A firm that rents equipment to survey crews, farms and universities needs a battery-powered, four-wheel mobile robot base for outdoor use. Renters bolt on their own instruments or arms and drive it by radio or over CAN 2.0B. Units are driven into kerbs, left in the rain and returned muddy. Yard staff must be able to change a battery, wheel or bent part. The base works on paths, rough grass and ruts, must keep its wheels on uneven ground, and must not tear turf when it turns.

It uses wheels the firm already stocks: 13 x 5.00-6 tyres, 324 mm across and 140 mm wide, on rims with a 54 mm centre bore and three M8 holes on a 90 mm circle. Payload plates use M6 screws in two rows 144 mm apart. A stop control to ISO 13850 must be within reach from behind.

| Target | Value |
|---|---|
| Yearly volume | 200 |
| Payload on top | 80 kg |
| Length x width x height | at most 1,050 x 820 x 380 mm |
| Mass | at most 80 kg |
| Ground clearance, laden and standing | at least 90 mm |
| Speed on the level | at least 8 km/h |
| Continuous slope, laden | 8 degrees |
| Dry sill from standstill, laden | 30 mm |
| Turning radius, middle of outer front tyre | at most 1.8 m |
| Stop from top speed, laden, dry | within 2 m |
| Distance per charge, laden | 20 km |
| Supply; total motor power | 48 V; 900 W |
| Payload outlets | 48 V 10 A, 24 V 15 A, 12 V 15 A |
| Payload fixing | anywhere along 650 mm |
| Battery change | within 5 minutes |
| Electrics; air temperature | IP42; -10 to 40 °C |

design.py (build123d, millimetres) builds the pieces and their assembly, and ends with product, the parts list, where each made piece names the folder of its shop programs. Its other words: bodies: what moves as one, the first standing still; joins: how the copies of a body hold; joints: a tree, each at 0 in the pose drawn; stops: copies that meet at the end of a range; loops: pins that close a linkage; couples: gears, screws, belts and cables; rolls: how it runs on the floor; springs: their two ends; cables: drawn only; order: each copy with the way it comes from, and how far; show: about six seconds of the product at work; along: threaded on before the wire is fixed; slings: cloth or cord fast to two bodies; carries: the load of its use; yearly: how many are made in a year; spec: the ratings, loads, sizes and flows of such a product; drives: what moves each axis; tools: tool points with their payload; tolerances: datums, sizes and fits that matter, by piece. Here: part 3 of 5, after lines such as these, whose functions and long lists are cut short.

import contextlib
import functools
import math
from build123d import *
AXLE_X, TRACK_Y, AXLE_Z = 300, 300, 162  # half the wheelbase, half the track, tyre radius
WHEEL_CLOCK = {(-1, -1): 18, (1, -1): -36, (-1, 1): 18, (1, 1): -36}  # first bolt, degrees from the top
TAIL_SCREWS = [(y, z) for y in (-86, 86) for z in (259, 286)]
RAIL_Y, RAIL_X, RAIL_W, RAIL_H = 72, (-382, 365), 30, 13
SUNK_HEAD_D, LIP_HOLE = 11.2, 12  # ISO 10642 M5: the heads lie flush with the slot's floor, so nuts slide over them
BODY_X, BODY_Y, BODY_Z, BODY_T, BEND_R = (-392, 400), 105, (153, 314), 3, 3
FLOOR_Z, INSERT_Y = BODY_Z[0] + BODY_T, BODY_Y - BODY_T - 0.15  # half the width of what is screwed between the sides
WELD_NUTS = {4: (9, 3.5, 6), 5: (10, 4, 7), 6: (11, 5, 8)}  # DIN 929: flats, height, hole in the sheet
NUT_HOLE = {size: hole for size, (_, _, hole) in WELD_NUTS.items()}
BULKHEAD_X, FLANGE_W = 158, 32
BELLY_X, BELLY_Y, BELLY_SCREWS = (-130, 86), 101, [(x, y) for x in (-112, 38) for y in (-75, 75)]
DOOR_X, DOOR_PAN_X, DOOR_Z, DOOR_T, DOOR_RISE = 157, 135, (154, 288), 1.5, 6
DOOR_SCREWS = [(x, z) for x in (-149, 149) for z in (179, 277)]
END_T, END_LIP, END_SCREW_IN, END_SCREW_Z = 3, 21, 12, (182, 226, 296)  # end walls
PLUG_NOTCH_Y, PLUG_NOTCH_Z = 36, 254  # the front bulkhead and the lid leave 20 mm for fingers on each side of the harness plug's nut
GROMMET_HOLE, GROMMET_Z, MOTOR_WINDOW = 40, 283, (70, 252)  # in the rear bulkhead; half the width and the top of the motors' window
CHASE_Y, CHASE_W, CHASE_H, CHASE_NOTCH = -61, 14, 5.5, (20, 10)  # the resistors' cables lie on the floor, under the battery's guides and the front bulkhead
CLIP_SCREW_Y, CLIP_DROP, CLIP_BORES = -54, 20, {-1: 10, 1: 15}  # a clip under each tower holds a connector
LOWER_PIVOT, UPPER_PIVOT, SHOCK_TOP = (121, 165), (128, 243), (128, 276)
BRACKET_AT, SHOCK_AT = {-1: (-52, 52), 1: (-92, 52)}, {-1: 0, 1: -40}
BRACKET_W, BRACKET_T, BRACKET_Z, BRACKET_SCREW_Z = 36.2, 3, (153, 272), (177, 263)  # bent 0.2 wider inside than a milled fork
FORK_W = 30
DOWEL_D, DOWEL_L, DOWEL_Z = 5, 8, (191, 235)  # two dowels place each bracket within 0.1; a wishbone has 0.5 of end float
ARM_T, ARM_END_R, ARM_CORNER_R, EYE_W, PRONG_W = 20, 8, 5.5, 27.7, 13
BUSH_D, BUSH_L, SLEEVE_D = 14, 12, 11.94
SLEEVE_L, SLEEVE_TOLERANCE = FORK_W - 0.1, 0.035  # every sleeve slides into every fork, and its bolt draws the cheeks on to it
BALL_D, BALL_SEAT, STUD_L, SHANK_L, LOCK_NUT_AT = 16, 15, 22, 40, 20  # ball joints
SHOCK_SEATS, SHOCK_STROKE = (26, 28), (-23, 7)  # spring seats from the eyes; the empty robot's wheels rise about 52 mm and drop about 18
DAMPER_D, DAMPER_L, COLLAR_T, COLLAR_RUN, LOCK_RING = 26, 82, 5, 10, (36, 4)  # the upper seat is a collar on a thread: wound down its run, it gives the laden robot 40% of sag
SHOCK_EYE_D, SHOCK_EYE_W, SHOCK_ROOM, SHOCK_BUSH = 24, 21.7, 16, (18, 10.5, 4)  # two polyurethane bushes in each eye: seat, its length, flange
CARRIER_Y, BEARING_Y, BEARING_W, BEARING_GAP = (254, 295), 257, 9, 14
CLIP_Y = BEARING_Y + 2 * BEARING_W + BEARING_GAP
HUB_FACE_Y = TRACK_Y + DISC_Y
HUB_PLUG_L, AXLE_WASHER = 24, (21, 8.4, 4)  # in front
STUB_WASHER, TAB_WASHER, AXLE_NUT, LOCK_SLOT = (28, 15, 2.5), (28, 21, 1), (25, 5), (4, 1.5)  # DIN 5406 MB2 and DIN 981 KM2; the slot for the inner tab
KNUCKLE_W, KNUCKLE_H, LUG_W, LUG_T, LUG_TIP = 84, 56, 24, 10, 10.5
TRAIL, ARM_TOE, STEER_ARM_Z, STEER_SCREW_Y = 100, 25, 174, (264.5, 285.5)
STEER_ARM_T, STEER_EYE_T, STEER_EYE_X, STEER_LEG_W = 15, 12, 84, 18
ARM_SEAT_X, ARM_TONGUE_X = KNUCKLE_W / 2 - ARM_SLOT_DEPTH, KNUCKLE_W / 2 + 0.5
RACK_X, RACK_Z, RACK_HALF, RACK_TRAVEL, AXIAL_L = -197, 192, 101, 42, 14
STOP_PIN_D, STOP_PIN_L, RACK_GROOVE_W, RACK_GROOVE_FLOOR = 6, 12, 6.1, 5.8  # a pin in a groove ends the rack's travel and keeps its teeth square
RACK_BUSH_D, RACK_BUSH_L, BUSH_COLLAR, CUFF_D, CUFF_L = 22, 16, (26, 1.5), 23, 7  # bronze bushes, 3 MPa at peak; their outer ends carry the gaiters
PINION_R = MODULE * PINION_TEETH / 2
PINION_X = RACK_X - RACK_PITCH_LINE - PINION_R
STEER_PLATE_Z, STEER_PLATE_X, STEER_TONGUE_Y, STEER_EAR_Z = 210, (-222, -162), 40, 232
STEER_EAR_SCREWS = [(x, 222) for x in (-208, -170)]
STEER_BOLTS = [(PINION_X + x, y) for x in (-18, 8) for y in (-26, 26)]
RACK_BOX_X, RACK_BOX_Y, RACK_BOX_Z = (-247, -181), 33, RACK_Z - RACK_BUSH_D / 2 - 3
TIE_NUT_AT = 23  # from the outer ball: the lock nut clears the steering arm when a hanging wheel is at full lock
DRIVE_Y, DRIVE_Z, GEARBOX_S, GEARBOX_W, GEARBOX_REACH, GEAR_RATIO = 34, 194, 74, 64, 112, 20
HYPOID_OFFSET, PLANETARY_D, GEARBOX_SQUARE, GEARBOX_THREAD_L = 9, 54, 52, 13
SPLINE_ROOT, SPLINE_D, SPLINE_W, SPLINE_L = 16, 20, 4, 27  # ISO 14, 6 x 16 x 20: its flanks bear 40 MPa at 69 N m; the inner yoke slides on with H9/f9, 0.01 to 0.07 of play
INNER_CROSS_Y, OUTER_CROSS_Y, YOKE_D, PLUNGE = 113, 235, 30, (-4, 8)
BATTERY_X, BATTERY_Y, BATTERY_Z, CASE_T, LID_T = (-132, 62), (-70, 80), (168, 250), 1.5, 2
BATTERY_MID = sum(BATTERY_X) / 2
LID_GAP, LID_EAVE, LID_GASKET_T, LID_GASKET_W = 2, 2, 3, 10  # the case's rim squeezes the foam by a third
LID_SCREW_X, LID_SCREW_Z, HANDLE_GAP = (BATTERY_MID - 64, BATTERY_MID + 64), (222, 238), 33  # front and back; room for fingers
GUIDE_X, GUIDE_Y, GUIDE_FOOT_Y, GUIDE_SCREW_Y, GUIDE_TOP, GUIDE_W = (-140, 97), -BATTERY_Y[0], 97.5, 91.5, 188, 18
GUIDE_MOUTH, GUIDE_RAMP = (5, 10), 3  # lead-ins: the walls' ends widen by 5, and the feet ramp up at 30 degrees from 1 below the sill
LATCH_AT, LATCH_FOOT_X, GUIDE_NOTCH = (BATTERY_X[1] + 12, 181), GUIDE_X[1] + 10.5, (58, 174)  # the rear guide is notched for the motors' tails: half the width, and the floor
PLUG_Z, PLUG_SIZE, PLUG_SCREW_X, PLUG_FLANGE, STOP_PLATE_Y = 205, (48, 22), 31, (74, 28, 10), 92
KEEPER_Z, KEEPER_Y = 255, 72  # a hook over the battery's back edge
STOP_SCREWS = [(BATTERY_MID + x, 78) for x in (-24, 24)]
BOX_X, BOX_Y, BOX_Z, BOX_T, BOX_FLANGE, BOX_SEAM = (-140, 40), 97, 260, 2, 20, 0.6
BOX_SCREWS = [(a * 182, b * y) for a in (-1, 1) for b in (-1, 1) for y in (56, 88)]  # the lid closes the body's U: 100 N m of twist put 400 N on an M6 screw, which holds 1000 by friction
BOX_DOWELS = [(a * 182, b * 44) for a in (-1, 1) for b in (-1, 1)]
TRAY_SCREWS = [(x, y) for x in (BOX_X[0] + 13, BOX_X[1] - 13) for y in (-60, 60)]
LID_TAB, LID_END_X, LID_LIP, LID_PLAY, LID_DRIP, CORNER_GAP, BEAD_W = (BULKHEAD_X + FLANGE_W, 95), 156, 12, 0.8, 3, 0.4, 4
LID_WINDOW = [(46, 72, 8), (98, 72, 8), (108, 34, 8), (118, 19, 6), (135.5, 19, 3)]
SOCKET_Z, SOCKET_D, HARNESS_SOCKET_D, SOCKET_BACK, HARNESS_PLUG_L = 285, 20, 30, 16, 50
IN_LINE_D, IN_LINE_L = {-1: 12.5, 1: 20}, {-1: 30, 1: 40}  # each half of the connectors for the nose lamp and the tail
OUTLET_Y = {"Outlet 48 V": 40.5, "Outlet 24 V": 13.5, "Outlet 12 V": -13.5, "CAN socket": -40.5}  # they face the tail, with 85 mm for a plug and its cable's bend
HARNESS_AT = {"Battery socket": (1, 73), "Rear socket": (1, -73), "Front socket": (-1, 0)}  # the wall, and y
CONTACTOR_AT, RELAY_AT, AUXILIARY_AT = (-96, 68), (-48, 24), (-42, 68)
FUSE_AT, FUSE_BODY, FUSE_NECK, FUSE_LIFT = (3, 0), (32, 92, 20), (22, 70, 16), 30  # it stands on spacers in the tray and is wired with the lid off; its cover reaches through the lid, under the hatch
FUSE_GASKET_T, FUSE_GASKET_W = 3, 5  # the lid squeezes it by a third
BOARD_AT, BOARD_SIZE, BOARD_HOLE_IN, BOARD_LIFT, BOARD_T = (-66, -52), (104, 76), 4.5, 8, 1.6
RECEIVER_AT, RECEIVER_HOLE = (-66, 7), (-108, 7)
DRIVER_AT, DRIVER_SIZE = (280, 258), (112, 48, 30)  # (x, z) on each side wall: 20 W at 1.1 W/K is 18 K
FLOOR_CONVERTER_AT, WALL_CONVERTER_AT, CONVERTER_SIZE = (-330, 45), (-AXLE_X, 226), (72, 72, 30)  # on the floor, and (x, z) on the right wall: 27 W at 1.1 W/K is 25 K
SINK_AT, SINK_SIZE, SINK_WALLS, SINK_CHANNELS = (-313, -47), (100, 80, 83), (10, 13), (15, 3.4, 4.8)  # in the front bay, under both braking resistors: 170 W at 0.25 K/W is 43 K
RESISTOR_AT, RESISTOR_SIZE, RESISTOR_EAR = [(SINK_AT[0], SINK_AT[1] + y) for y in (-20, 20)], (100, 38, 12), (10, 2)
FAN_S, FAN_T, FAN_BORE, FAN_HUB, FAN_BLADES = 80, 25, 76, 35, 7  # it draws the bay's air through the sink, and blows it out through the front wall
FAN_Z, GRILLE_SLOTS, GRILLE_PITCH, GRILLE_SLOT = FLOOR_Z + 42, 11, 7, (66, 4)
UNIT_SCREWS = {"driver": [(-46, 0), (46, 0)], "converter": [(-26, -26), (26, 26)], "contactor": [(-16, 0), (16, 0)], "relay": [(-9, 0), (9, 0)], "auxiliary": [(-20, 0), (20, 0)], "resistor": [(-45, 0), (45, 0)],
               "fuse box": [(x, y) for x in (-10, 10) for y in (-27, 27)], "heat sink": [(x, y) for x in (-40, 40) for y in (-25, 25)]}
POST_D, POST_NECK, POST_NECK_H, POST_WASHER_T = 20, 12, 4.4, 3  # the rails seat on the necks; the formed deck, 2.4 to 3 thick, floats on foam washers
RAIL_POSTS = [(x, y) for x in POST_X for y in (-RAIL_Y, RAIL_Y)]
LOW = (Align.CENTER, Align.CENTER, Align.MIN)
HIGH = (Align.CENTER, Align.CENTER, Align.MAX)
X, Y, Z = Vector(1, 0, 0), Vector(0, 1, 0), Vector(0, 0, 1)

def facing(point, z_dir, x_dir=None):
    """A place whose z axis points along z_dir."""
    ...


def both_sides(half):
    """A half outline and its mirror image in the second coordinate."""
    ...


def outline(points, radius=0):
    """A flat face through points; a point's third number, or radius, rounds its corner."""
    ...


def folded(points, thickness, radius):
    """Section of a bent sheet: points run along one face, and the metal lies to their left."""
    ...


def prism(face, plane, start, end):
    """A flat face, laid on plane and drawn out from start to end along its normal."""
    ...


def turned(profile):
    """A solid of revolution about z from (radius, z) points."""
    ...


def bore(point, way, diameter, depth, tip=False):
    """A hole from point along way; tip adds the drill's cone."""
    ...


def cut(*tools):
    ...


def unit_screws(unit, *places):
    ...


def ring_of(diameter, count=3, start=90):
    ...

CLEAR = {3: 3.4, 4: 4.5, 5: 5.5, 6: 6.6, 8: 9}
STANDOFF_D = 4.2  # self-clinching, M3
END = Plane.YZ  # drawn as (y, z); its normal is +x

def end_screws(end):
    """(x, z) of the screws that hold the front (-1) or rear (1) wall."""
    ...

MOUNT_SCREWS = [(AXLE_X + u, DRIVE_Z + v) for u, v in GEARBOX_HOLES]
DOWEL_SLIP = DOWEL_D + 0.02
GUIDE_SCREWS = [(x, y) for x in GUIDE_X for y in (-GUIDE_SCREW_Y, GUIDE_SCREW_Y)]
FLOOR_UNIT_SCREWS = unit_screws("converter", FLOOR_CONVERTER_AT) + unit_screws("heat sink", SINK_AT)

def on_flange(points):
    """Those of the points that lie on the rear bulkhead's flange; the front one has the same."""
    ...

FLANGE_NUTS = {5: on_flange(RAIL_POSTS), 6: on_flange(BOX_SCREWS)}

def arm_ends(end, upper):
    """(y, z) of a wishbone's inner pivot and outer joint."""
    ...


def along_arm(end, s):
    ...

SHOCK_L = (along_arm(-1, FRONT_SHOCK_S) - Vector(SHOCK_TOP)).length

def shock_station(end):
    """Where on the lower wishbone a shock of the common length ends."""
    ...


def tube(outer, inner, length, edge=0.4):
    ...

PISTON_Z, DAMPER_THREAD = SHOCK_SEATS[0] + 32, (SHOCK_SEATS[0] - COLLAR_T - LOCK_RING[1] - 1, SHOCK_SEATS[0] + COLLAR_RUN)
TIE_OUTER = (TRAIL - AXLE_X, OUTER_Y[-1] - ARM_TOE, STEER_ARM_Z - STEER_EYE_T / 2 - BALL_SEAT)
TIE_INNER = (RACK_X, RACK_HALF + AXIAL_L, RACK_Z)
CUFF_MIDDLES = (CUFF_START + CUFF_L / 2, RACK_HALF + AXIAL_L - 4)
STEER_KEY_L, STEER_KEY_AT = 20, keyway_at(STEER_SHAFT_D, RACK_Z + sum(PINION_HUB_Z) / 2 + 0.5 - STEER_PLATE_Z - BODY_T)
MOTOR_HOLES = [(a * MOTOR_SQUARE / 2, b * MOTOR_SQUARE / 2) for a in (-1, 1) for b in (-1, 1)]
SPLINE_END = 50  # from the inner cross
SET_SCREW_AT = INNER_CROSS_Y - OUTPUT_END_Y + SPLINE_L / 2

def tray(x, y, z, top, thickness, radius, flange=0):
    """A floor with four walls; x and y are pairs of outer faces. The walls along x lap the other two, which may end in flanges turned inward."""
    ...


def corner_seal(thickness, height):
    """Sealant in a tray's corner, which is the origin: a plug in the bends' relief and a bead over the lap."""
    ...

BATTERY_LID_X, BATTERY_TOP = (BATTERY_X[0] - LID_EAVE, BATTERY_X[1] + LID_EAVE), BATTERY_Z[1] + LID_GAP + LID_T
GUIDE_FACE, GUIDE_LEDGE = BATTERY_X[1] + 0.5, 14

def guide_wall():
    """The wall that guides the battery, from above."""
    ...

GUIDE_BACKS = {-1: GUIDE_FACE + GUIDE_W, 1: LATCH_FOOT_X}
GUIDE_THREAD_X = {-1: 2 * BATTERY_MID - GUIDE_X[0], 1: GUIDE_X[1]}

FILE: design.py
def guide(end):
    """Drawn behind the battery; the front one is turned round. A groove in its foot holds the resistors' cables down."""
    top, run, front = BATTERY_Z[0], GUIDE_RAMP * math.tan(math.radians(60)), GUIDE_FACE - GUIDE_LEDGE
    half = [(GUIDE_FOOT_Y, FLOOR_Z), (GUIDE_FOOT_Y, top - GUIDE_RAMP), (GUIDE_FOOT_Y - run, top)]
    with BuildPart() as piece:
        add(prism(outline([*half, *[(-y, z) for y, z in reversed(half)]]), END, front, GUIDE_BACKS[end]))
        add(prism(guide_wall(), Plane.XY, top, GUIDE_TOP))
        with BuildSketch(END.offset(front)):
            with Locations((end * CHASE_Y, FLOOR_Z)):
                Rectangle(CHASE_W, 2 * CHASE_H)
            if end > 0:
                with Locations((0, GUIDE_TOP)):
                    Rectangle(2 * GUIDE_NOTCH[0], 2 * (GUIDE_TOP - GUIDE_NOTCH[1]))
        extrude(amount=GUIDE_BACKS[end] - front, mode=Mode.SUBTRACT)
        cut(*[bore((GUIDE_THREAD_X[end], y, FLOOR_Z), Z, 5, top - FLOOR_Z) for y in (-GUIDE_SCREW_Y, GUIDE_SCREW_Y)])
        if end > 0:
            cut(bore((LATCH_AT[0], -GUIDE_Y, LATCH_AT[1]), Y, 5, GUIDE_Y - GUIDE_NOTCH[0]))
    return piece.part


def make_battery_guide():
    return guide(-1)


def make_latch_guide():
    return guide(1)


def make_plug_bracket():
    """Carries the battery's plug; its hook keeps the battery down."""
    y, foot, half = STOP_PLATE_Y, FLOOR_Z + BODY_T, PLUG_FLANGE[0] / 2 + 1
    with BuildPart() as bracket:
        add(prism(folded([(KEEPER_Y, KEEPER_Z), (y, KEEPER_Z), (y, foot), (KEEPER_Y - 2, foot)], BODY_T, BEND_R), END, BATTERY_MID - half, BATTERY_MID + half))
        cut(*[bore((x, y, FLOOR_Z), Z, NUT_HOLE[5], BODY_T) for x, y in STOP_SCREWS], *[bore((BATTERY_MID + x, y, PLUG_Z), Y, CLEAR[4], BODY_T) for x in (-PLUG_SCREW_X, PLUG_SCREW_X)])
    return bracket.part


def make_battery_plug():
    """A blind-mate plug: its back lies on z = 0, and its leads leave the flange toward +x."""
    with BuildPart() as plug:
        Box(*PLUG_FLANGE, align=LOW)
        Box(*PLUG_SIZE, STOP_PLATE_Y - BATTERY_Y[1] + 10, align=LOW)
        chamfer(plug.edges().group_by(Axis.Z)[-1], 1.5)
        cut(*[bore((x, 0, 0), Z, 4, 8) for x in (-PLUG_SCREW_X, PLUG_SCREW_X)])
    return plug.part


def make_thumb_screw():
    with BuildPart() as screw:
        add(turned([(0, -12), (2.5, -12), (2.5, 0), (5, 0), (5, 7.5), (10, 7.5), (10, 11.5), (0, 11.5)]))
    return screw.part


# ---------------------------------------------------------------- electrical box
UNIT_PLACES = {"contactor": CONTACTOR_AT, "relay": RELAY_AT, "auxiliary": AUXILIARY_AT}
FLOOR_SCREWS = [point for unit, place in UNIT_PLACES.items() for point in unit_screws(unit, place)]
FUSE_SCREWS = unit_screws("fuse box", FUSE_AT)
BOARD_HOLES = [(a * (BOARD_SIZE[0] / 2 - BOARD_HOLE_IN), b * (BOARD_SIZE[1] / 2 - BOARD_HOLE_IN)) for a in (-1, 1) for b in (-1, 1)]

BOX_FLOOR, LID_Z = BOX_Z + BOX_T, BODY_Z[1]
BOX_SOCKETS = {**{name: (1, y, SOCKET_D) for name, y in OUTLET_Y.items()}, **{name: (end, y, HARNESS_SOCKET_D) for name, (end, y) in HARNESS_AT.items()}}


def make_electrical_box():
    with BuildPart() as box:
        add(tray(BOX_X, (-BOX_Y, BOX_Y), BOX_Z, LID_Z, BOX_T, BOX_T, BOX_FLANGE))
        cut(*[bore((x, y, LID_Z), -Z, 5.4, BOX_T) for x, y in TRAY_SCREWS])
        cut(*[bore((BOX_X[end > 0], y, SOCKET_Z), -X * end, d + 0.2, BOX_T) for end, y, d in BOX_SOCKETS.values()])
        cut(*[bore((x, y, BOX_Z), Z, CLEAR[4], BOX_T) for x, y in FLOOR_SCREWS + FUSE_SCREWS])
        cut(*[bore((BOARD_AT[0] + x, BOARD_AT[1] + y, BOX_Z), Z, STANDOFF_D, BOX_T) for x, y in BOARD_HOLES])
    return box.part


def make_box_corner_seal():
    return corner_seal(BOX_T, LID_Z - 2 * BOX_T - BOX_Z)


def make_box_lid():
    """The box hangs under it, and it braces the body between the bulkheads. Its lips and ends overhang the box's walls, so that drips run off outside; its window and notch open the room for the plugs."""
    (tab_x, tab_y), y = LID_TAB, BOX_Y + LID_PLAY + BOX_T
    with BuildPart() as lid:
        add(prism(folded([(y, BOX_T - LID_LIP), (y, BOX_T), (-y, BOX_T), (-y, BOX_T - LID_LIP)], BOX_T, BOX_T), END, -LID_END_X, LID_END_X))
        with BuildSketch():
            RectangleRounded(2 * tab_x, 2 * tab_y, 4)
        extrude(amount=BOX_T)
        with BuildSketch():
            add(outline(both_sides(LID_WINDOW)))
            with Locations((-tab_x, 0)):
                RectangleRounded(2 * (tab_x + BOX_X[0] - LID_DRIP), 2 * PLUG_NOTCH_Y, 8)
            with Locations(FUSE_AT):
                RectangleRounded(FUSE_NECK[0] + 0.6, FUSE_NECK[1] + 0.6, 3.3)
            for points, d in ((BOX_SCREWS, CLEAR[6]), (BOX_DOWELS, DOWEL_SLIP), (TRAY_SCREWS, CLEAR[4]), ([RECEIVER_HOLE], 20), ([p for p in RAIL_POSTS if abs(p[0]) < tab_x], POST_D + 1.5)):
                with Locations(*points):
                    Circle(d / 2)
        extrude(amount=BOX_T, mode=Mode.SUBTRACT)
    return lid.part


def base_holes(unit):
    return [bore((x, y, 0), Z, 4, 9) for x, y in UNIT_SCREWS[unit]]


def finned_unit(size, unit, fins):
    """An electronic unit on its base plate, with cooling ribs and two tapped holes underneath."""
    length, width, height = size
    with BuildPart() as case:
        Box(length, width, height, align=LOW)
        with Locations((0, 0, height)):
            with GridLocations(0, width / (fins + 1), 1, fins):
                Box(length - 36, 3, 10, mode=Mode.SUBTRACT)
        cut(*base_holes(unit))
    return case.part


def make_servo_driver():
    with BuildPart() as driver:
        add(finned_unit(DRIVER_SIZE, "driver", 6))
        with Locations(*[(s * (DRIVER_SIZE[0] / 2 + 2), 0, DRIVER_SIZE[2] - 9) for s in (-1, 1)]):
            Box(4, DRIVER_SIZE[1] - 6, 14)  # plugs: CAN and stop; braking resistor
    return driver.part


def make_converter():
    return finned_unit(CONVERTER_SIZE, "converter", 9)


def make_contactor():
    with BuildPart() as contactor:
        Box(44, 36, 10, align=LOW)
        Cylinder(17, 28, align=LOW)
        with Locations((-8, 0, 28), (8, 0, 28)):
            Cylinder(4, 6, align=LOW)
        cut(*base_holes("contactor"))
    return contactor.part


def make_auxiliary_converter():
    return finned_unit((56, 44, 22), "auxiliary", 5)


def make_outlet_relay():
    with BuildPart() as relay:
        Box(28, 30, 24, align=LOW)
        chamfer(relay.edges().group_by(Axis.Z)[-1], 1)
        cut(*base_holes("relay"))
    return relay.part


def make_fuse_box():
    """Its terminals lie in the front and end faces of its body; the clip-on cover over the fuses stands on top."""
    with BuildPart() as box:
        Box(*FUSE_BODY, align=LOW)
        with BuildSketch(Plane.XY.offset(FUSE_BODY[2])):
            RectangleRounded(*FUSE_NECK[:2], 3)
        extrude(amount=FUSE_NECK[2])
        chamfer(box.edges().group_by(Axis.Z)[-1], 1)
        cut(*base_holes("fuse box"))
    return box.part


def make_fuse_gasket():
    """Foam between the fuse box's shoulder and the lid; drawn at its free thickness."""
    with BuildPart() as gasket:
        with BuildSketch():
            for reach, mode in ((FUSE_GASKET_W, Mode.ADD), (0, Mode.SUBTRACT)):
                RectangleRounded(FUSE_NECK[0] + 2 * reach, FUSE_NECK[1] + 2 * reach, 3 + reach, mode=mode)
        extrude(amount=FUSE_GASKET_T)
    return gasket.part


def make_braking_resistor():
    (length, width, height), (ear, ear_t) = RESISTOR_SIZE, RESISTOR_EAR
    with BuildPart() as resistor:
        Box(length, width, ear_t, align=LOW)
        Box(length - 2 * ear, width, height, align=LOW)
        cut(*[bore((x, y, 0), Z, CLEAR[4], ear_t) for x, y in UNIT_SCREWS["resistor"]])
    return resistor.part


RESISTOR_SCREWS = unit_screws("resistor", *RESISTOR_AT)
SINK_TOP_HOLES = [(x - SINK_AT[0], y - SINK_AT[1]) for x, y in RESISTOR_SCREWS]


def make_heat_sink():
    """The air runs along x, between its fins; its top is milled flat for the resistors."""
    (length, _, height), (floor, base), (count, gap, pitch) = SINK_SIZE, SINK_WALLS, SINK_CHANNELS
    with BuildPart() as sink:
        Box(*SINK_SIZE, align=LOW)
        with Locations((0, 0, floor)):
            with GridLocations(0, pitch, 1, count):
                Box(length, gap, height - floor - base, align=LOW, mode=Mode.SUBTRACT)
        cut(*base_holes("heat sink"), *[bore((x, y, height), -Z, 4, 9) for x, y in SINK_TOP_HOLES])
    return sink.part


def make_fan():
    with BuildPart() as fan:
        with BuildSketch():
            RectangleRounded(FAN_S, FAN_S, 4)
            Circle(FAN_BORE / 2, mode=Mode.SUBTRACT)
        extrude(amount=FAN_T)
        with Locations((0, 0, FAN_T)):
            Cylinder(FAN_HUB / 2, FAN_T - 1, align=HIGH)
            with PolarLocations(0, 2, angular_range=180):
                Box(FAN_BORE + 2, 4, 3, align=HIGH)  # struts
        with Locations((0, 0, FAN_T / 2 - 1)):
            with PolarLocations((FAN_HUB + FAN_BORE) / 4 - 2, FAN_BLADES):
                Box((FAN_BORE - FAN_HUB) / 2, 18, 1.2, rotation=(40, 0, 0))
    return fan.part


def make_receiver():
    with BuildPart() as receiver:
        Box(46, 24, 7, align=LOW)
        chamfer(receiver.edges().group_by(Axis.Z)[-1], 1)
    return receiver.part


def make_control_board():
    with BuildPart() as board:
        with BuildSketch():
            RectangleRounded(*BOARD_SIZE, 3)
            with Locations(*BOARD_HOLES):
                Circle(1.6, mode=Mode.SUBTRACT)
        extrude(amount=BOARD_T)
    return board.part


def panel_fitting(thread, collar, above, below):
    """A round socket or switch: its collar seats on the panel at z = 0."""
    r = thread / 2
    with BuildPart() as fitting:
        add(turned([(0, -below), (r - 2, -below), (r - 2, -11), (r, -11), (r, 0), (collar / 2, 0), (collar / 2, 2), (r - 1, 2), (r - 1, above), (r - 2.5, above), (r - 2.5, 2), (0, 2)]))
    return fitting.part


def make_socket(contacts, size):
    """Its contacts are female and sunk in the insert; a key lets the plug in one way only."""
    with BuildPart() as socket:
        add(panel_fitting(SOCKET_D, SOCKET_D + 4, 8, SOCKET_BACK))
        Cylinder(6.5, 7, align=LOW)
        with Locations((7, 0, 0)):
            Box(2, 2, 7, align=LOW)
        with Locations(*[(x, y, 1) for x, y in ring_of(8, contacts, 180 / contacts)]):
            Cylinder(size / 2, 6, align=LOW, mode=Mode.SUBTRACT)
    return socket.part


def make_harness_socket():
    """Its coded insert isn't drawn"""
    return panel_fitting(HARNESS_SOCKET_D, HARNESS_SOCKET_D + 4, 8, SOCKET_BACK)


def cable_plug(d, length, spigot):
    """A round plug: its coupling nut screws 6 mm on to a socket's spigot, and a gland grips the cables at its far end."""
    r = d / 2
    with BuildPart() as plug:
        add(turned([(0, 6), (spigot / 2, 6), (spigot / 2, 0), (r - 0.4, 0), (r, 0.4), (r, 0.3 * length), (0.9 * r, 0.3 * length), (0.9 * r, length - 1), (0.9 * r - 1, length), (0, length)]))
    return plug.part


def in_line_socket(end):
    """Its middle is the origin, where a clip holds its neck; its spigot points along z."""
    neck, r, half = CLIP_BORES[end] / 2, IN_LINE_D[end] / 2, IN_LINE_L[end] / 2
    with BuildPart() as socket:
        add(turned([(0, -half), (neck - 1, -half), (neck, 1 - half), (neck, 8), (r, 9), (r, half), (0.8 * r, half), (0.8 * r, half + 6), (0, half + 6)]))
    return socket.part


def in_line_plug(end):
    return cable_plug(IN_LINE_D[end], IN_LINE_L[end], 0.8 * IN_LINE_D[end])


def make_push_button():
    with BuildPart() as button:
        add(panel_fitting(19, 22, 3, 30))
        Cylinder(6.8, 3.5, align=LOW)
    return button.part


def make_stop_button():
    with BuildPart() as body:
        add(turned([(0, -13), (11, -13), (11, 0), (14.75, 0), (14.75, 10), (13.5, 11), (0, 11)]))
    return body.part


def make_stop_mushroom():
    with BuildPart() as head:
        add(turned([(0, 11), (9, 11), (9, 20), (14, 20), (15, 21), (15, 30), (12.5, 35), (7, 38), (0, 39)]))
    return head.part


def make_stop_ring():
    """Drawn behind a 2 mm panel."""
    with BuildPart() as ring:
        with BuildSketch(Plane.XY.offset(-2)):
            Circle(14.5)
            with PolarLocations(14.5, 12):
                Circle(1.45, mode=Mode.SUBTRACT)
            Circle(11, mode=Mode.SUBTRACT)
        extrude(amount=-6)
    return ring.part


STOP_DEPTH = 47


def make_stop_contacts():
    """Both contacts are potted in one can, with their lead; its collar seals on the button's end."""
    with BuildPart() as contacts:
        add(turned([(0, -13), (14.5, -13), (14.5, -19), (16, -19), (16, 9 - STOP_DEPTH), (14, 7 - STOP_DEPTH), (6, 7 - STOP_DEPTH), (5, -STOP_DEPTH), (0, -STOP_DEPTH)]))
    return contacts.part


P_CLIPS = {10: (13, 5.34, 285), 15: (14.5, 6.74, 293)}  # by bore: bundle's axis to the screw; the liner's straight run and its arc
BAND_W, BAND_T, LINER_T = 12, 0.8, 1.5


def clip_band(bore_d):
    """Its lower leg lies on z = 0; the cables run along y above x = 0, and the screw is at +x."""
    screw_x, r, bend = P_CLIPS[bore_d][0], bore_d / 2 + LINER_T + BAND_T / 2, 1.5 + BAND_T / 2
    axis_z, leg_z, end = r + BAND_T / 2, 1.5 * BAND_T + 0.2, screw_x + 6
    fall = math.degrees(math.asin((axis_z - leg_z - bend) / (r + bend)))
    knee = (r + bend) * math.cos(math.radians(fall))
    with BuildPart() as band:
        with BuildLine(Plane.XZ) as path:
            Line((end, BAND_T / 2), (0, BAND_T / 2))
            CenterArc((0, axis_z), r, -90, -270 - fall)
            CenterArc((knee, leg_z + bend), bend, 180 - fall, 90 + fall)
            Line((knee, leg_z), (end, leg_z))
        with BuildSketch(Plane((end, 0, BAND_T / 2), Y, -X)):
            Rectangle(BAND_W, BAND_T)
        sweep(path=path.line)
        cut(bore((screw_x, 0, -5), Z, 5.3, 10))
        fillet(band.edges().filter_by(Axis.Z).group_by(Axis.X)[-1], 0.4 * BAND_W)
    return band.part


def clip_liner(bore_d):
    _, run, arc = P_CLIPS[bore_d]
    with BuildPart() as liner:
        with BuildSketch(END) as channel:
            with Locations((0, LINER_T / 2)):
                Rectangle(BAND_W + 2.4, LINER_T + 2 * BAND_T)
            with Locations((0, BAND_T / 2)):
                Rectangle(BAND_W + 0.1, BAND_T + 0.1, mode=Mode.SUBTRACT)
            with Locations((0, -0.5)):
                Rectangle(BAND_W - 4, 1.2, mode=Mode.SUBTRACT)
        extrude(amount=run)
        revolve(channel.sketch, axis=Axis((0, 0, bore_d / 2 + LINER_T + BAND_T), Y), revolution_arc=arc)
        split(bisect_by=Plane.XY)
    return liner.part


def make_clip_spacer():
    return tube(10, 5.3, CLIP_DROP, 0.2)


def panel_nut(thread):
    with BuildPart() as nut:
        with BuildSketch():
            RegularPolygon(thread / 2 + 2, 6, major_radius=False)
            Circle(thread / 2, mode=Mode.SUBTRACT)
        extrude(amount=3)
    return nut.part


def grommet(hole, opening, panel):
    r, inner = hole / 2, opening / 2
    with BuildPart() as ring:
        add(turned([(inner, 2), (r + 1.7, 2), (r + 2.5, 1), (r + 2.5, 0), (r, 0), (r, -panel), (r + 1.5, -panel), (r + 1.5, -panel - 0.4), (r, -panel - 1.6), (inner, -panel - 1.6)]))
    return ring.part


# ---------------------------------------------------------------- standard fasteners
HEADS = {"ISO4762": {4: (7, 4, 3), 5: (8.5, 5, 4), 6: (10, 6, 5), 8: (13, 8, 6)}, "ISO7380": {3: (5.7, 1.65, 2), 4: (7.6, 2.2, 2.5), 5: (9.5, 2.75, 3), 6: (10.5, 3.3, 4), 8: (14, 4.4, 5)}, "TAPPING": {3.5: (6.6, 2.9, 2)}}
NUTS = {"ISO7040 M8": (8, 13, 6.8, 9.2), "ISO4035 M10": (10, 16, 5, 5)}


def screw(standard, size, length):
    head, height, socket = HEADS[standard][size]
    r, h = size / 2, head / 2
    crown = [(h, height * 0.9), (h * 0.9, height)] if standard == "ISO4762" else [(h, height * 0.15), (h * 0.9, height * 0.4), (h * 0.7, height * 0.75), (h * 0.42, height)]
    with BuildPart() as piece:
        add(turned([(0, -length), (r - 0.4, -length), (r, 0.4 - length), (r, 0), (h, 0), *crown, (0, height)]))
        with BuildSketch(Plane.XY.offset(height)):
            RegularPolygon(socket / 2, 6, major_radius=False)
        extrude(amount=-height * 0.55, mode=Mode.SUBTRACT)
    return piece.part


def make_rail_screw():
    """Countersunk M5 x 30; the top of its head is the origin."""
    with BuildPart() as piece:
        add(turned([(0, -30), (2, -30), (2.5, -29.5), (2.5, 2.5 - SUNK_HEAD_D / 2), (SUNK_HEAD_D / 2, 0), (0, 0)]))
        with BuildSketch():
            RegularPolygon(1.5, 6, major_radius=False)
        extrude(amount=-1.9, mode=Mode.SUBTRACT)
    return piece.part


def pin(d, length):
    with BuildPart() as piece:
        Cylinder(d / 2, length, align=LOW)
        chamfer(piece.edges().filter_by(GeomType.CIRCLE), d / 10)
    return piece.part


def nut(name):
    size, flats, height, overall = NUTS[name]
    with BuildPart() as piece:
        with BuildSketch():
            RegularPolygon(flats / 2, 6, major_radius=False)
        extrude(amount=height)
        Cylinder(flats * 0.45, overall, align=LOW)
        Cylinder(size / 2, overall, align=LOW, mode=Mode.SUBTRACT)
    return piece.part


def weld_nut(size):
    """It stands on z = 0, with its pilot down in the sheet's hole."""
    flats, height, hole = WELD_NUTS[size]
    with BuildPart() as piece:
        with BuildSketch():
            RegularPolygon(flats / 2, 6, major_radius=False)
        extrude(amount=height)
        Cylinder(hole / 2 - 0.05, 0.7, align=HIGH)
        Cylinder(size / 2, 3 * height, mode=Mode.SUBTRACT)
    return piece.part


def make_set_screw():
    with BuildPart() as piece:
        add(turned([(0, -8), (2.4, -8), (3, -7.4), (3, 0), (0, 0)]))
        with BuildSketch():
            RegularPolygon(1.5, 6, major_radius=False)
        extrude(amount=-3, mode=Mode.SUBTRACT)
    return piece.part


def make_clinch_nut():
    with BuildPart() as piece:
        add(turned([(2, -0.9), (2.7, -0.9), (2.7, 0), (3.95, 0), (3.95, 2), (2, 2)]))
    return piece.part


# ---------------------------------------------------------------- layout: where each copy stands, what it moves with, and when it goes in
PLACES, BODIES, ORDER, JOINS = {}, {"frame": []}, [], []
JOINTS, LOOPS, STOPS, COUPLES, SPRINGS, DRIVES, WHEELS = [], [], [], [], [], [], []
FASTENERS, OPEN_STEPS = {}, [ORDER]
CORNERS = {(end, side): f"{'front' if end < 0 else 'rear'} {'left' if side < 0 else 'right'}" for end in (-1, 1) for side in (-1, 1)}


def numbers(vector):
    return [round(v, 4) + 0.0 for v in Vector(vector)]


def copy(piece, place=Location(), body="frame"):
    PLACES.setdefault(piece, []).append(place)
    name = f"{piece}-{len(PLACES[piece])}"
    BODIES.setdefault(body, []).append(name)
    return name


def step(names, way=None, travel=40, **words):
    entry = {"put": [names] if isinstance(names, str) else list(names), **words}
    if way is not None:
        entry.update({"from": numbers(way), "travel": travel})
    OPEN_STEPS[-1].append(entry)
    return names


@contextlib.contextmanager
def group(name, way=None, travel=40, **words):
    """What is put inside this block is built aside, and then goes in as one."""
    OPEN_STEPS.append([])
    yield
    steps = OPEN_STEPS.pop()
    OPEN_STEPS[-1].append({"group": name, "steps": steps})
    step("@" + name, way, travel, **words)


def screws(standard, size, length, points, way, body="frame"):
    """Screws whose heads seat at points and face way."""
    piece = f"{'Cap' if standard == 'ISO4762' else 'Button'} screw M{size}x{length}"
    FASTENERS[piece] = (standard, size, length)
    return step([copy(piece, facing(p, way), body) for p in points], way, length + 2)


def lock_nuts(points, way, body="frame", travel=16):
    return step([copy("Nyloc nut", facing(p, way), body) for p in points], way, travel)


def join(first, others, how):
    JOINS.extend([name, first, how] for name in ([others] if isinstance(others, str) else others))


def weld_nuts(host, size, points, way, corner=None):
    join(host, step([copy(f"Weld nut M{size}", facing(p, way, corner)) for p in points], way, 3), "weld")


def joint(name, kind, on, at, axis, moves=None, **words):
    JOINTS.append({"name": name, "type": kind, "on": on, "moves": moves or name, "at": numbers(at), "axis": numbers(axis), **words})


def bushes(centres, host, body):
    """A flanged bush pressed into each side of every eye."""
    for centre in centres:
        for way in (-X, X):
            join(host, step(copy("Pivot bush", facing(centre + way * (EYE_W / 2), way), body), way, BUSH_L), "press")


def sleeve(centre, body):
    return step(copy("Pivot sleeve", facing(centre - X * (SLEEVE_L / 2), X), body), -X, SLEEVE_L + 1)


def pivot_bolt(centre, way, body="frame", grip=BRACKET_W, length=50):
    screws("ISO7380", 8, length, [centre + way * (grip / 2)], way, body)
    lock_nuts([centre - way * (grip / 2)], -way, body)


def spot(end, side, u, point):
    return Vector(end * AXLE_X + u, side * point[0], point[1])


def clip_place(end):
    return facing((end * AXLE_X + SHOCK_AT[end], CLIP_SCREW_Y + P_CLIPS[CLIP_BORES[end]][0], BODY_Z[1] - BRACKET_T - CLIP_DROP), -Z, -Y)


def in_line_at(end, run=0):
    """On the axis of the connector under a shock tower, so far from its socket's middle toward the robot's end."""
    return clip_place(end).position - Z * (CLIP_BORES[end] / 2 + LINER_T + BAND_T) + X * (end * run)


IN_LINE = {-1: "Lamp", 1: "Tail"}


def plug_in_line(end):
    step(copy(f"{IN_LINE[end]} plug", facing(in_line_at(end, IN_LINE_L[end] / 2), X * end)), X * end, 10)


def weld_the_body():
    main, top = step(copy("Main body")), BODY_Z[1]
    weld_nuts(main, 5, [(x, y, FLOOR_Z) for x, y in BELLY_SCREWS], Z, Y)
    for side in (-1, 1):
        weld_nuts(main, 5, [(x, side * (BODY_Y - BODY_T), z) for x, z in DOOR_SCREWS], -Y * side)
    for end, piece in ((-1, "Front bulkhead"), (1, "Rear bulkhead")):  # MIG fillets; the nuts are projection-welded
        x = end * AXLE_X + SHOCK_AT[end]
        with group(piece, Z, 170):
            bulkhead_copy = step(copy(piece, Rot(0, 0, 90 - 90 * end) * Pos(BULKHEAD_X, 0, 0)))
            for size, points in FLANGE_NUTS.items():
                weld_nuts(bulkhead_copy, size, [(end * u, y, top - BODY_T) for u, y in points], -Z)
        with group(f"tower at {x}", Z, 60):
            tower = step(copy("Shock tower", Pos(x, 0, 0)))
            weld_nuts(tower, 5, [(x, y, top - BRACKET_T) for y in (-RAIL_Y, RAIL_Y)], -Z)
            weld_nuts(tower, 5, [(x, CLIP_SCREW_Y, top)], Z)
        join(main, [bulkhead_copy, tower], "weld")
        join(bulkhead_copy, step([copy("Dowel", Pos(end * u, y, top - BODY_T)) for u, y in on_flange(BOX_DOWELS)], Z, DOWEL_L), "press")
    step(copy("Bulkhead grommet", facing((BULKHEAD_X + BODY_T, HARNESS_AT["Rear socket"][1], GROMMET_Z), X)), X, 10)
    for end in (-1, 1):
        seat = Vector(end * AXLE_X + SHOCK_AT[end], CLIP_SCREW_Y, top - BRACKET_T - CLIP_DROP)
        step(copy("Clip spacer", Pos(seat)), -Z, 25)
        with group(f"{IN_LINE[end]} socket", -Z, 10):
            _, liner = step([copy(f"Clip {part} {CLIP_BORES[end]}", clip_place(end)) for part in ("band", "liner")])
            join(liner, step(copy(f"{IN_LINE[end]} socket", facing(in_line_at(end), X * end)), X * end, 30), "clamp")
        screws("ISO4762", 5, 30, [seat - Z * 1.8], -Z)


def fit_the_battery_bay():
    under = BODY_Z[0] - BODY_T
    step(copy("Belly plate", Pos(0, 0, under)), -Z, 20)
    screws("ISO7380", 5, 10, [(x, y, under) for x, y in BELLY_SCREWS], -Z)
    step([copy("Battery guide", Pos(BATTERY_MID, 0, 0) * Rot(0, 0, 180) * Pos(-BATTERY_MID, 0, 0)), copy("Latch guide")], Z, 170)
    screws("ISO4762", 5, 14, [(x, y, BODY_Z[0]) for x, y in GUIDE_SCREWS], -Z)  # their heads show under the side panels
    with group("plug", Z, 170):
        weld_nuts(step(copy("Plug bracket")), 5, [(x, y, FLOOR_Z + BODY_T) for x, y in STOP_SCREWS], Z)
        step(copy("Battery plug", facing((BATTERY_MID, STOP_PLATE_Y, PLUG_Z), -Y)), -Y, 30)
        screws("ISO7380", 4, 10, [(BATTERY_MID + x, STOP_PLATE_Y + BODY_T, PLUG_Z) for x in (-PLUG_SCREW_X, PLUG_SCREW_X)], Y)
    screws("ISO7380", 5, 14, [(x, y, under) for x, y in STOP_SCREWS], -Z)


def gaiter_tie(side, distance, body):
    return step(copy("Gaiter tie", facing((RACK_X, side * distance, RACK_Z), Y, -Z), body), in_place="tied")


GAITERS = {}


def fit_the_steering():
    seat, under, axis = Pos(PINION_X, 0, STEER_PLATE_Z + BODY_T), RACK_BOX_Z - BODY_T, Vector(RACK_X, 0, RACK_Z)
    with group("steering gear", path=[numbers(Z), numbers(X * -250)]):  # lifted over the brackets' nuts
        motor, shaft = step([copy("Steering motor", seat), copy("Steering shaft", seat, "steering")])
        step(copy("Steering key", seat * STEER_KEY_AT, "steering"), X, 10)
        with group("steering plate", -Z, 60):
            plate = step(copy("Steering plate"))
            for side in (-1, 1):
                weld_nuts(plate, 6, [(x, side * (INSERT_Y - BODY_T), z) for x, z in STEER_EAR_SCREWS], -Y * side)
        with group("rack housing", -Z, 45):
            housing = step(copy("Rack housing"))
            for side in (-1, 1):
                join(housing, step(copy("Rack bush", facing(axis, Y * side)), Y * side, RACK_BUSH_L + 2), "press")
            rack = step(copy("Rack", Pos(axis) * Rot(0, 0, 180), "rack"), Y, RACK_HALF + RACK_BOX_Y + 12)
            stop = step(copy("Stop pin", Pos(RACK_X, 0, STEER_PLATE_Z - STOP_PIN_L)), Z, STOP_PIN_L + 2)
            join(housing, stop, "press")
        pinion = step(copy("Pinion", Pos(PINION_X, 0, RACK_Z), "steering"), -Z, 26)
        step(copy("Rack cover", Pos(0, 0, under)), -Z, 20)
        screws("ISO4762", 5, 50, [(x, y, under) for x, y in STEER_BOLTS], -Z)
    for side in (-1, 1):
        screws("ISO7380", 6, 12, [(x, side * BODY_Y, z) for x, z in STEER_EAR_SCREWS], Y * side)
        GAITERS[side] = step(copy("Rack gaiter", facing(axis, Y * side), "rack"), Y * side, 80)
        join(GAITERS[side], gaiter_tie(side, CUFF_MIDDLES[0], "frame"), "tie")
    lock = round(math.degrees(RACK_TRAVEL / PINION_R), 1)
    joint("steering", "hinge", "frame", (PINION_X, 0, RACK_Z), Z, range=[-lock, lock])
    joint("rack", "slide", "frame", axis, Y, range=[-RACK_TRAVEL, RACK_TRAVEL])
    STOPS.extend({"joint": "rack", "at": side * RACK_TRAVEL, "between": [rack, stop]} for side in (-1, 1))
    COUPLES.append({"follows": "rack", "drive": "steering", "ratio": math.radians(PINION_R), "between": [rack, pinion]})
    DRIVES.append({"joint": "steering", "by": [motor, shaft], "rated": 9.5, "peak": 19, "speed": 300})  # 0.32 N m x 60 x 0.5


def fit_a_drive(side):
    name, out = "left" if side < 0 else "right", Y * side
    centre = Vector(AXLE_X, side * DRIVE_Y, DRIVE_Z)
    flange = facing(centre - X * GEARBOX_REACH + Z * HYPOID_OFFSET, X)
    with group(f"{name} drive", path=[numbers(out * -3), numbers(X * 345)]):  # in from the tail, then out into the wall's port
        case, fast, slow = step([copy("Gearbox", facing(centre, -Y, X)), copy("Gearbox input", flange, f"{name} rotor"), copy("Gearbox output", facing(centre, out, X), f"{name} drive")])
        motor, rotor = step([copy("Servo motor", flange), copy("Servo rotor", flange, f"{name} rotor")], -X, 35)
        screws("ISO4762", 5, 16, [flange.position + Vector(-7, y, z) for y, z in MOTOR_HOLES], -X)
        step(copy("Gearbox mount", facing(centre + out * (GEARBOX_W / 2), out, -X * side)), out, 40)
    screws("ISO7380", 6, 50, [(x, side * BODY_Y, z) for x, z in MOUNT_SCREWS], out)
    joint(f"{name} drive", "hinge", "frame", centre, -Y)
    joint(f"{name} rotor", "hinge", "frame", flange.position, X)
    COUPLES.append({"follows": f"{name} rotor", "drive": f"{name} drive", "ratio": GEAR_RATIO * side, "between": [fast, slow], "unit": True})
    DRIVES.append({"joint": f"rear {name} wheel", "by": [motor, rotor], "rated": 23, "peak": 69, "speed": 954, "brake": True})


def fit_a_half_shaft(side):
    name, out, wheel = "left" if side < 0 else "right", Y * side, f"{CORNERS[1, side]} wheel"
    drive, near, tube_body, spline_body, far = (f"{name} {part}" for part in ("drive", "inner cross", "half shaft", "spline", "outer cross"))
    inner, outer = Vector(AXLE_X, side * INNER_CROSS_Y, DRIVE_Z), Vector(AXLE_X, side * OUTER_CROSS_Y, AXLE_Z)
    way = (outer - inner).normalized()
    across = X.cross(way)
    step([copy("Inner yoke", facing(inner, -out, X * side), drive), copy("Joint cross", facing(inner, way, X), near), copy("Shaft sleeve", facing(inner, way, across), tube_body),
          *[copy(piece, facing(outer, -way, across), spline_body) for piece in ("Shaft spline", "Shaft boot")],
          copy("Joint cross", facing(outer, way, X), far), copy("Outer yoke", facing(outer, out, -X * side), wheel)], out, 70)
    step(copy("Set screw", Pos(inner - out * SET_SCREW_AT + Z * (SPLINE_D / 2 + 8)), drive), Z, 28)
    joint(near, "hinge", drive, inner, X)
    joint(tube_body, "hinge", near, inner, across)
    joint(spline_body, "slide", tube_body, inner + way * SPLINE_END, way, range=list(PLUNGE))
    joint(far, "hinge", spline_body, outer, across)
    LOOPS.extend({"between": [far, wheel], "at": numbers(outer + X * trunnion), "axis": numbers(X)} for trunnion in (-12, 12))


def fit_the_brackets(stations):
    holes = [(x, z) for x in stations for z in BRACKET_SCREW_Z]
    for side in (-1, 1):
        for x in stations:
            with group(f"{'left' if side < 0 else 'right'} bracket at {x}", Y * side, 40):
                bracket = step(copy("Pivot bracket", Pos(x, side * BODY_Y, 0) * Rot(0, 0, 90 - 90 * side)))
                join(bracket, step([copy("Dowel", facing((x, side * (BODY_Y - BODY_T), z), Y * side)) for z in DOWEL_Z], -Y * side, DOWEL_L), "press")
        screws("ISO7380", 8, 16, [(x, side * (BODY_Y + BRACKET_T), z) for x, z in holes], Y * side)
        lock_nuts([(x, side * (BODY_Y - BODY_T), z) for x, z in holes], -Y * side, travel=11)


def fit_the_power_units():
    """Their bases are spread with heat-sink compound."""
    (x, z), top = WALL_CONVERTER_AT, FLOOR_Z + SINK_SIZE[2]
    step(copy("Converter 12 V", facing((x, BODY_Y - BODY_T, z), -Y)), path=[numbers(Y * -12), numbers(X * -130)])  # past a bracket's nuts
    screws("ISO7380", 4, 10, [(u, BODY_Y, v) for u, v in unit_screws("converter", WALL_CONVERTER_AT)], Y)
    step(copy("Converter 24 V", Pos(*FLOOR_CONVERTER_AT, FLOOR_Z)), -X, 110)
    with group("resistors", -X, 135):
        step([copy("Heat sink", Pos(*SINK_AT, FLOOR_Z)), copy("Fan", facing((SINK_AT[0] - SINK_SIZE[0] / 2, SINK_AT[1], FAN_Z), -X))])
        step([copy("Braking resistor", Pos(x, y, top)) for x, y in RESISTOR_AT], Z, 20)
        screws("ISO7380", 4, 10, [(x, y, top + RESISTOR_EAR[1]) for x, y in RESISTOR_SCREWS], Z)
    screws("ISO7380", 4, 10, [(x, y, BODY_Z[0]) for x, y in FLOOR_UNIT_SCREWS], -Z)
    for side in (-1, 1):
        step(copy("Servo driver", facing((DRIVER_AT[0], side * (BODY_Y - BODY_T), DRIVER_AT[1]), -Y * side)), path=[numbers(Y * side * -12), numbers(X * 190)])
        screws("ISO7380", 4, 10, [(x, side * BODY_Y, z) for x, z in unit_screws("driver", DRIVER_AT)], Y * side)


def fit_the_end_walls():
    for end, piece in ((-1, "Front wall"), (1, "Rear wall")):
        with group(piece, X * end, 30):
            wall = step(copy(piece, Pos(BODY_X[end > 0], 0, 0) * Rot(0, 0, 90 - 90 * end)))
            for side in (-1, 1):
                weld_nuts(wall, 5, [(x, side * (INSERT_Y - END_T), z) for x, z in end_screws(end)], -Y * side, Z)
            if end > 0:
                weld_nuts(wall, 4, [(BODY_X[1] - END_T, y, z) for y, z in TAIL_SCREWS], -X, Z)
    for side in (-1, 1):
        screws("ISO7380", 5, 10, [(x, side * BODY_Y, z) for x, z in end_screws(1) + end_screws(-1)[:1]], Y * side)


def build_a_hub(end, side, carrier):
    """The carrier with its bearings and hub; gives the axle's place."""
    corner, out = CORNERS[end, side], Y * side
    axle, wheel = facing((end * AXLE_X, 0, AXLE_Z), out, -X * side), f"{corner} wheel"
    block = step(copy("Knuckle" if end < 0 else "Upright", axle, carrier))
    if end > 0:
        centres = [spot(end, side, 0, arm_ends(end, upper)[1]) for upper in (False, True)]
        bushes(centres, block, carrier)
        for centre, arm in zip(centres, ("lower", "upper")):
            sleeve(centre, f"{corner} {arm} arm")
    for y in (BEARING_Y, CLIP_Y - BEARING_W):
        step([copy("Bearing outer ring", axle * Pos(0, 0, y), carrier), copy("Bearing inner ring", axle * Pos(0, 0, y), wheel)], out, 45)
        if y == BEARING_Y:
            step([copy("Outer spacer", axle * Pos(0, 0, y + BEARING_W), carrier), copy("Inner spacer", axle * Pos(0, 0, y + BEARING_W), wheel)], out, 35)
    step(copy("Circlip", axle * Pos(0, 0, CLIP_Y), carrier), out, 15)
    step(copy("Hub", axle * Rot(0, 0, -WHEEL_CLOCK[end, side]), wheel), out, 45)
    joint(wheel, "hinge", carrier, (end * AXLE_X, side * (BEARING_Y + CLIP_Y) / 2, AXLE_Z), -Y)
    return axle

def build_a_wishbone(end, side, upper):
    """A wishbone with its bushes and sleeves; gives its copy, its outer joint and its direction."""
    body = f"{CORNERS[end, side]} {'upper' if upper else 'lower'} arm"
    inner, outer = (spot(end, side, 0, p) for p in arm_ends(end, upper))
    way = (outer - inner).normalized()
    arm = step(copy(f"{'Front' if end < 0 else 'Rear'} {'upper' if upper else 'lower'} wishbone", facing(inner, X.cross(way), X), body))
    bushes([inner + X * u for u in BRACKET_AT[end]], arm, body)
    for u in BRACKET_AT[end]:
        sleeve(inner + X * u, "frame")
    return arm, outer, way


def ball_joint(centre, way, stud_way, body, stud_body, nut_at=LOCK_NUT_AT):
    """A lock nut and a ball joint, screwed into the end of a link that runs along way."""
    mouth = stud_way - way * stud_way.dot(way)
    with group(f"{body} ball joint", way, 20):
        step([copy("Ball joint housing", facing(centre, mouth, way.cross(mouth)), body), copy("Ball joint stud", facing(centre, stud_way), stud_body)])
        step(copy("Thin nut", facing(centre - way * nut_at, -way), body), -way, 22)


def arm_range(end):
    """Angles of a lower wishbone at which its shock tops out and bottoms."""
    top, s = (Vector(SHOCK_TOP) - Vector(LOWER_PIVOT)).length, shock_station(end)
    opening = lambda length: math.degrees(math.acos((top**2 + s**2 - length**2) / (2 * top * s)))
    return [round(opening(SHOCK_L) - opening(SHOCK_L + d), 2) for d in SHOCK_STROKE[::-1]]


def shock_eyes(end, side):
    return [spot(end, side, SHOCK_AT[end], tuple(p)) for p in (SHOCK_TOP, along_arm(end, shock_station(end)))]


def bolt_the_pivots(end, side, upper):
    for u in BRACKET_AT[end]:
        pivot_bolt(spot(end, side, u, arm_ends(end, upper)[0]), X * math.copysign(1, u))


def hang_a_shock(end, side):
    lower, upper, shock, rod = (f"{CORNERS[end, side]} {part}" for part in ("lower arm", "upper arm", "shock", "shock rod"))
    top, foot = shock_eyes(end, side)
    way = (foot - top).normalized()
    place = facing(top, way, X)
    swing = {"at": numbers(top), "axis": numbers(X * side), "angle": round(10 - way.get_angle(-Z), 1)}
    with group(shock, Vector(0, side * math.tan(math.radians(10)), -1).normalized(), 160, turn=swing):  # up between the wishbones' legs, then its foot is swung into the fork
        collar = place * Pos(0, 0, SHOCK_SEATS[0] - COLLAR_T)
        damper, piston, *_ = step([copy("Shock body", place, shock), copy("Shock rod", place, rod), copy("Spring collar", collar, shock), copy("Lock ring", collar * Pos(0, 0, -LOCK_RING[1]), shock)])
        spring = step(copy("Coil spring" if end < 0 else "Rear coil spring", place * Pos(0, 0, SHOCK_SEATS[0])), way, 100)
        lower_eye = step(copy("Shock foot", place, rod), way, 20)
        for eye, centre, body, carrier in ((damper, top, shock, "frame"), (lower_eye, foot, rod, lower)):
            for hand in (-X, X):
                join(eye, step(copy("Shock bush", facing(centre + hand * (SHOCK_EYE_W / 2), hand), body), hand, 12), "press")
            sleeve(centre, carrier)
    pivot_bolt(top, -X)
    screws("ISO4762", 8, 60, [foot - X * (FORK_W / 2 + 17)], -X, lower)
    travel = arm_range(end)
    joint(lower, "hinge", "frame", spot(end, side, 0, LOWER_PIVOT), X * side, range=travel, holds_by="load")  # the wheel's load moves it against the coil spring, which pushes it down into a hollow
    joint(upper, "hinge", "frame", spot(end, side, 0, UPPER_PIVOT), X * side)
    joint(shock, "hinge", "frame", top, X)
    joint(rod, "slide", shock, top + way * PISTON_Z, way, range=list(SHOCK_STROKE))
    LOOPS.append({"between": [rod, lower], "at": numbers(foot), "axis": numbers(X)})
    STOPS.extend({"joint": lower, "at": angle, "between": [piston, damper]} for angle in travel)
    SPRINGS.append({"copy": spring, "from": [shock, numbers(top + way * SHOCK_SEATS[0])], "to": [rod, numbers(foot - way * SHOCK_SEATS[1])]})


def fit_a_front_corner(side):
    corner, out = CORNERS[-1, side], Y * side
    knuckle, wheel, tie, lower, upper = (f"{corner} {part}" for part in ("knuckle", "wheel", "tie rod", "lower arm", "upper arm"))
    inner, outer = (Vector(x, side * y, z) for x, y, z in (TIE_INNER, TIE_OUTER))
    way = (outer - inner).normalized()
    stud_nut = lambda centre, stud: step(copy("Nyloc nut", facing(centre + stud * (BALL_SEAT + LUG_T), stud, X), knuckle), path=[numbers(stud * 12.3), numbers(X * -40)])
    with group(tie, out, 60):
        step(copy("Tie rod", facing(inner + way * (LOCK_NUT_AT + 5), way), tie))
        ball_joint(outer, way, Z, tie, knuckle, TIE_NUT_AT)
        with group(f"{tie} inner joint", -way, 20):
            step([copy("Axial joint housing", facing(inner, out), "rack"), copy("Axial joint stud", facing(inner, way), tie)])
            step(copy("Thin nut", facing(inner + way * LOCK_NUT_AT, way), tie), way, 22)
    join(GAITERS[side], gaiter_tie(side, CUFF_MIDDLES[1], "rack"), "tie")
    with group(lower, -Z, 60):
        arm, low, along = build_a_wishbone(-1, side, False)
        up = X.cross(along) * side
        housing, _ = step([copy("Lower joint housing", facing(low, up), lower), copy("Lower joint stud", facing(low, Z), knuckle)], path=[numbers(up * -11), numbers(Z * -40)])
        join(arm, housing, "press")
    bolt_the_pivots(-1, side, False)
    with group(knuckle, Z, 60):
        axle = build_a_hub(-1, side, knuckle)
        step(copy("Hub plug", axle, wheel), -out, 60)
        step(copy("Washer", axle * Pos(0, 0, HUB_FACE_Y), wheel), out, 25)
        screws("ISO7380", 8, 40, [(-AXLE_X, side * (HUB_FACE_Y + AXLE_WASHER[2]), AXLE_Z)], out, wheel)
        step(copy("Steering arm", facing((-AXLE_X, 0, STEER_ARM_Z), Z * side, X), knuckle), X, 20)
        screws("ISO7380", 8, 30, [(ARM_SEAT_X + STEER_LEG_W - AXLE_X, side * y, STEER_ARM_Z) for y in STEER_SCREW_Y], X, knuckle)
    stud_nut(low, Z)
    lock_nuts([outer + Z * (BALL_SEAT + STEER_EYE_T)], Z, knuckle)
    with group(upper, Z, 60):
        _, high, along = build_a_wishbone(-1, side, True)
        ball_joint(high, along, -Z, upper, knuckle)
    stud_nut(high, -Z)
    bolt_the_pivots(-1, side, True)
    hang_a_shock(-1, side)
    joint(knuckle, "ball", lower, low, Z)
    joint(tie, "ball", "rack", inner, way)
    LOOPS.append({"type": "ball", "between": [upper, knuckle], "at": numbers(high)})
    LOOPS.append({"type": "ball", "between": [tie, knuckle], "at": numbers(outer)})


def fit_a_rear_corner(side):
    corner, seat = CORNERS[1, side], HUB_FACE_Y
    upright = f"{corner} upright"
    with group(f"{corner} hub", Y * side, 65):
        axle = build_a_hub(1, side, upright)
    for piece, height in (("Stub washer", STUB_WASHER[2]), ("Tab washer", TAB_WASHER[2]), ("Axle nut", AXLE_NUT[1])):
        step(copy(piece, axle * Pos(0, 0, seat), f"{corner} wheel"), Y * side, 25)
        seat += height
    for upper in (False, True):
        arm = f"{corner} {'upper' if upper else 'lower'} arm"
        with group(arm, Z if upper else -Z, 100):
            _, centre, _ = build_a_wishbone(1, side, upper)
        pivot_bolt(centre, X, arm, FORK_W + 2 * PRONG_W, 70)
        bolt_the_pivots(1, side, upper)
    hang_a_shock(1, side)
    low, high = (spot(1, side, 0, arm_ends(1, upper)[1]) for upper in (False, True))
    joint(upright, "hinge", f"{corner} lower arm", low, X)
    LOOPS.append({"between": [f"{corner} upper arm", upright], "at": numbers(high), "axis": numbers(X)})


def panel_mount(piece, point, way, panel, d):
    step(copy(piece, facing(point, way, Z)), way, 50)
    step(copy(f"Panel nut M{d}", facing(Vector(point) - way * panel, -way, Z)), -way, 30)


def seal_the_corners(host, piece, x, y, z):
    corners = [(x[0], y[0]), (x[1], y[0]), (x[1], y[1]), (x[0], y[1])]
    join(host, step([copy(piece, Pos(*corner, z) * Rot(0, 0, 90 * k)) for k, corner in enumerate(corners)], in_place="poured"), "glue")


def fit_the_electrics():
    """The open tray is wired on the bench; only the receiver's slack lead goes to the lid. The closed box goes in as one, and three plugs join it to the harness."""
    top, fuse_seat = LID_Z + BOX_T, BOX_FLOOR + FUSE_LIFT
    with group("electrical box", Z, 70):
        box = step(copy("Electrical box"))
        holes = [(BOARD_AT[0] + x, BOARD_AT[1] + y) for x, y in BOARD_HOLES]
        join(box, step([copy("Board standoff", Pos(x, y, BOX_Z)) for x, y in holes], -Z, 12), "press")
        for x, y in TRAY_SCREWS:
            join(box, step(copy("Clinch nut", facing((x, y, LID_Z - BOX_T), -Z)), path=[numbers(Z * -3), numbers(X * math.copysign(BOX_FLANGE, -x)), numbers(Z * 20)]), "press")
        seal_the_corners(box, "Box corner seal", BOX_X, (-BOX_Y, BOX_Y), BOX_Z)
        for piece, (end, y, d) in BOX_SOCKETS.items():
            panel_mount(piece, (BOX_X[end > 0], y, SOCKET_Z), X * end, BOX_T, d)
        step([copy(piece, Pos(*place, BOX_FLOOR)) for piece, place in zip(("Contactor", "Outlet relay", "Auxiliary converter"), UNIT_PLACES.values())], Z, 60)
        screws("ISO7380", 4, 10, [(x, y, BOX_Z) for x, y in FLOOR_SCREWS], -Z)
        step(copy("Control board", Pos(*BOARD_AT, BOX_Z + BOARD_LIFT)), Z, 60)
        screws("ISO7380", 3, 8, [(x, y, BOX_Z + BOARD_LIFT + BOARD_T) for x, y in holes], Z)
        step([copy("Fuse spacer", Pos(x, y, BOX_FLOOR)) for x, y in FUSE_SCREWS], Z, 60)
        fuses = step(copy("Fuse box", Pos(*FUSE_AT, fuse_seat)), Z, 30)
        screws("ISO7380", 4, 40, [(x, y, BOX_Z) for x, y in FUSE_SCREWS], -Z)
        join(fuses, step(copy("Fuse gasket", Pos(*FUSE_AT, fuse_seat + FUSE_BODY[2])), Z, 20), "glue")
        with group("box lid", Z, 45):
            lid = step(copy("Box lid", Pos(0, 0, LID_Z)))
            step(copy("Lid grommet", Pos(*RECEIVER_HOLE, top)), Z, 10)
            join(lid, step(copy("Receiver", Pos(*RECEIVER_AT, top)), Z, 10), "glue")  # foam tape
            join(lid, step(copy("Cable seal", Pos(0, 0, top)), Z, 10), "glue")
        screws("ISO7380", 4, 10, [(x, y, top) for x, y in TRAY_SCREWS], Z)
    screws("ISO7380", 6, 12, [(x, y, top) for x, y in BOX_SCREWS], Z)
    for end, y in HARNESS_AT.values():
        path = [X * 6.5, Y * math.copysign(30, -y), Z * 70] if end > 0 else [X * -6.5, Z * 70]  # through the lid's window, or its notch
        step(copy("Harness plug", facing((BOX_X[end > 0] + 2 * end, y, SOCKET_Z), X * end)), path=[numbers(move) for move in path])


def fit_the_battery():
    front, back = BATTERY_Y[0] - LID_T, BATTERY_Y[1] + LID_T
    with group("battery", -Y, 200):
        case = step(copy("Battery case"))
        for y, z, way in zip((BATTERY_Y[0] + CASE_T, BATTERY_Y[1] - CASE_T), LID_SCREW_Z, (Y, -Y)):
            join(case, step([copy("Clinch nut", facing((x, y, z), way)) for x in LID_SCREW_X], way, 5), "press")
        seal_the_corners(case, "Battery corner seal", BATTERY_X, BATTERY_Y, BATTERY_Z[0])
        join(case, step(copy("Cell pack"), Z, 90), "glue")  # foam tape
        with group("battery lid", Z, 90):
            lid = step(copy("Battery lid"))
            join(lid, step(copy("Battery gasket", Pos(BATTERY_MID, sum(BATTERY_Y) / 2, BATTERY_TOP - LID_T - LID_GASKET_T)), -Z, 85), "glue")
        step(copy("Battery handle", facing((BATTERY_MID, front, LID_SCREW_Z[0]), -Y)), -Y, 20)
        screws("ISO7380", 4, 10, [(x, front - 3, LID_SCREW_Z[0]) for x in LID_SCREW_X], -Y)
        screws("ISO7380", 4, 6, [(x, back, LID_SCREW_Z[1]) for x in LID_SCREW_X], Y)
    step(copy("Thumb screw", facing((LATCH_AT[0], front, LATCH_AT[1]), -Y)), -Y, 30)
    for side in (-1, 1):
        step(copy("Side panel", Pos(0, side * BODY_Y, 0) * Rot(0, 0, 90 + 90 * side)), Y * side, 20)
        screws("ISO7380", 5, 8, [(x, side * (BODY_Y + DOOR_T), z) for x, z in DOOR_SCREWS], Y * side)
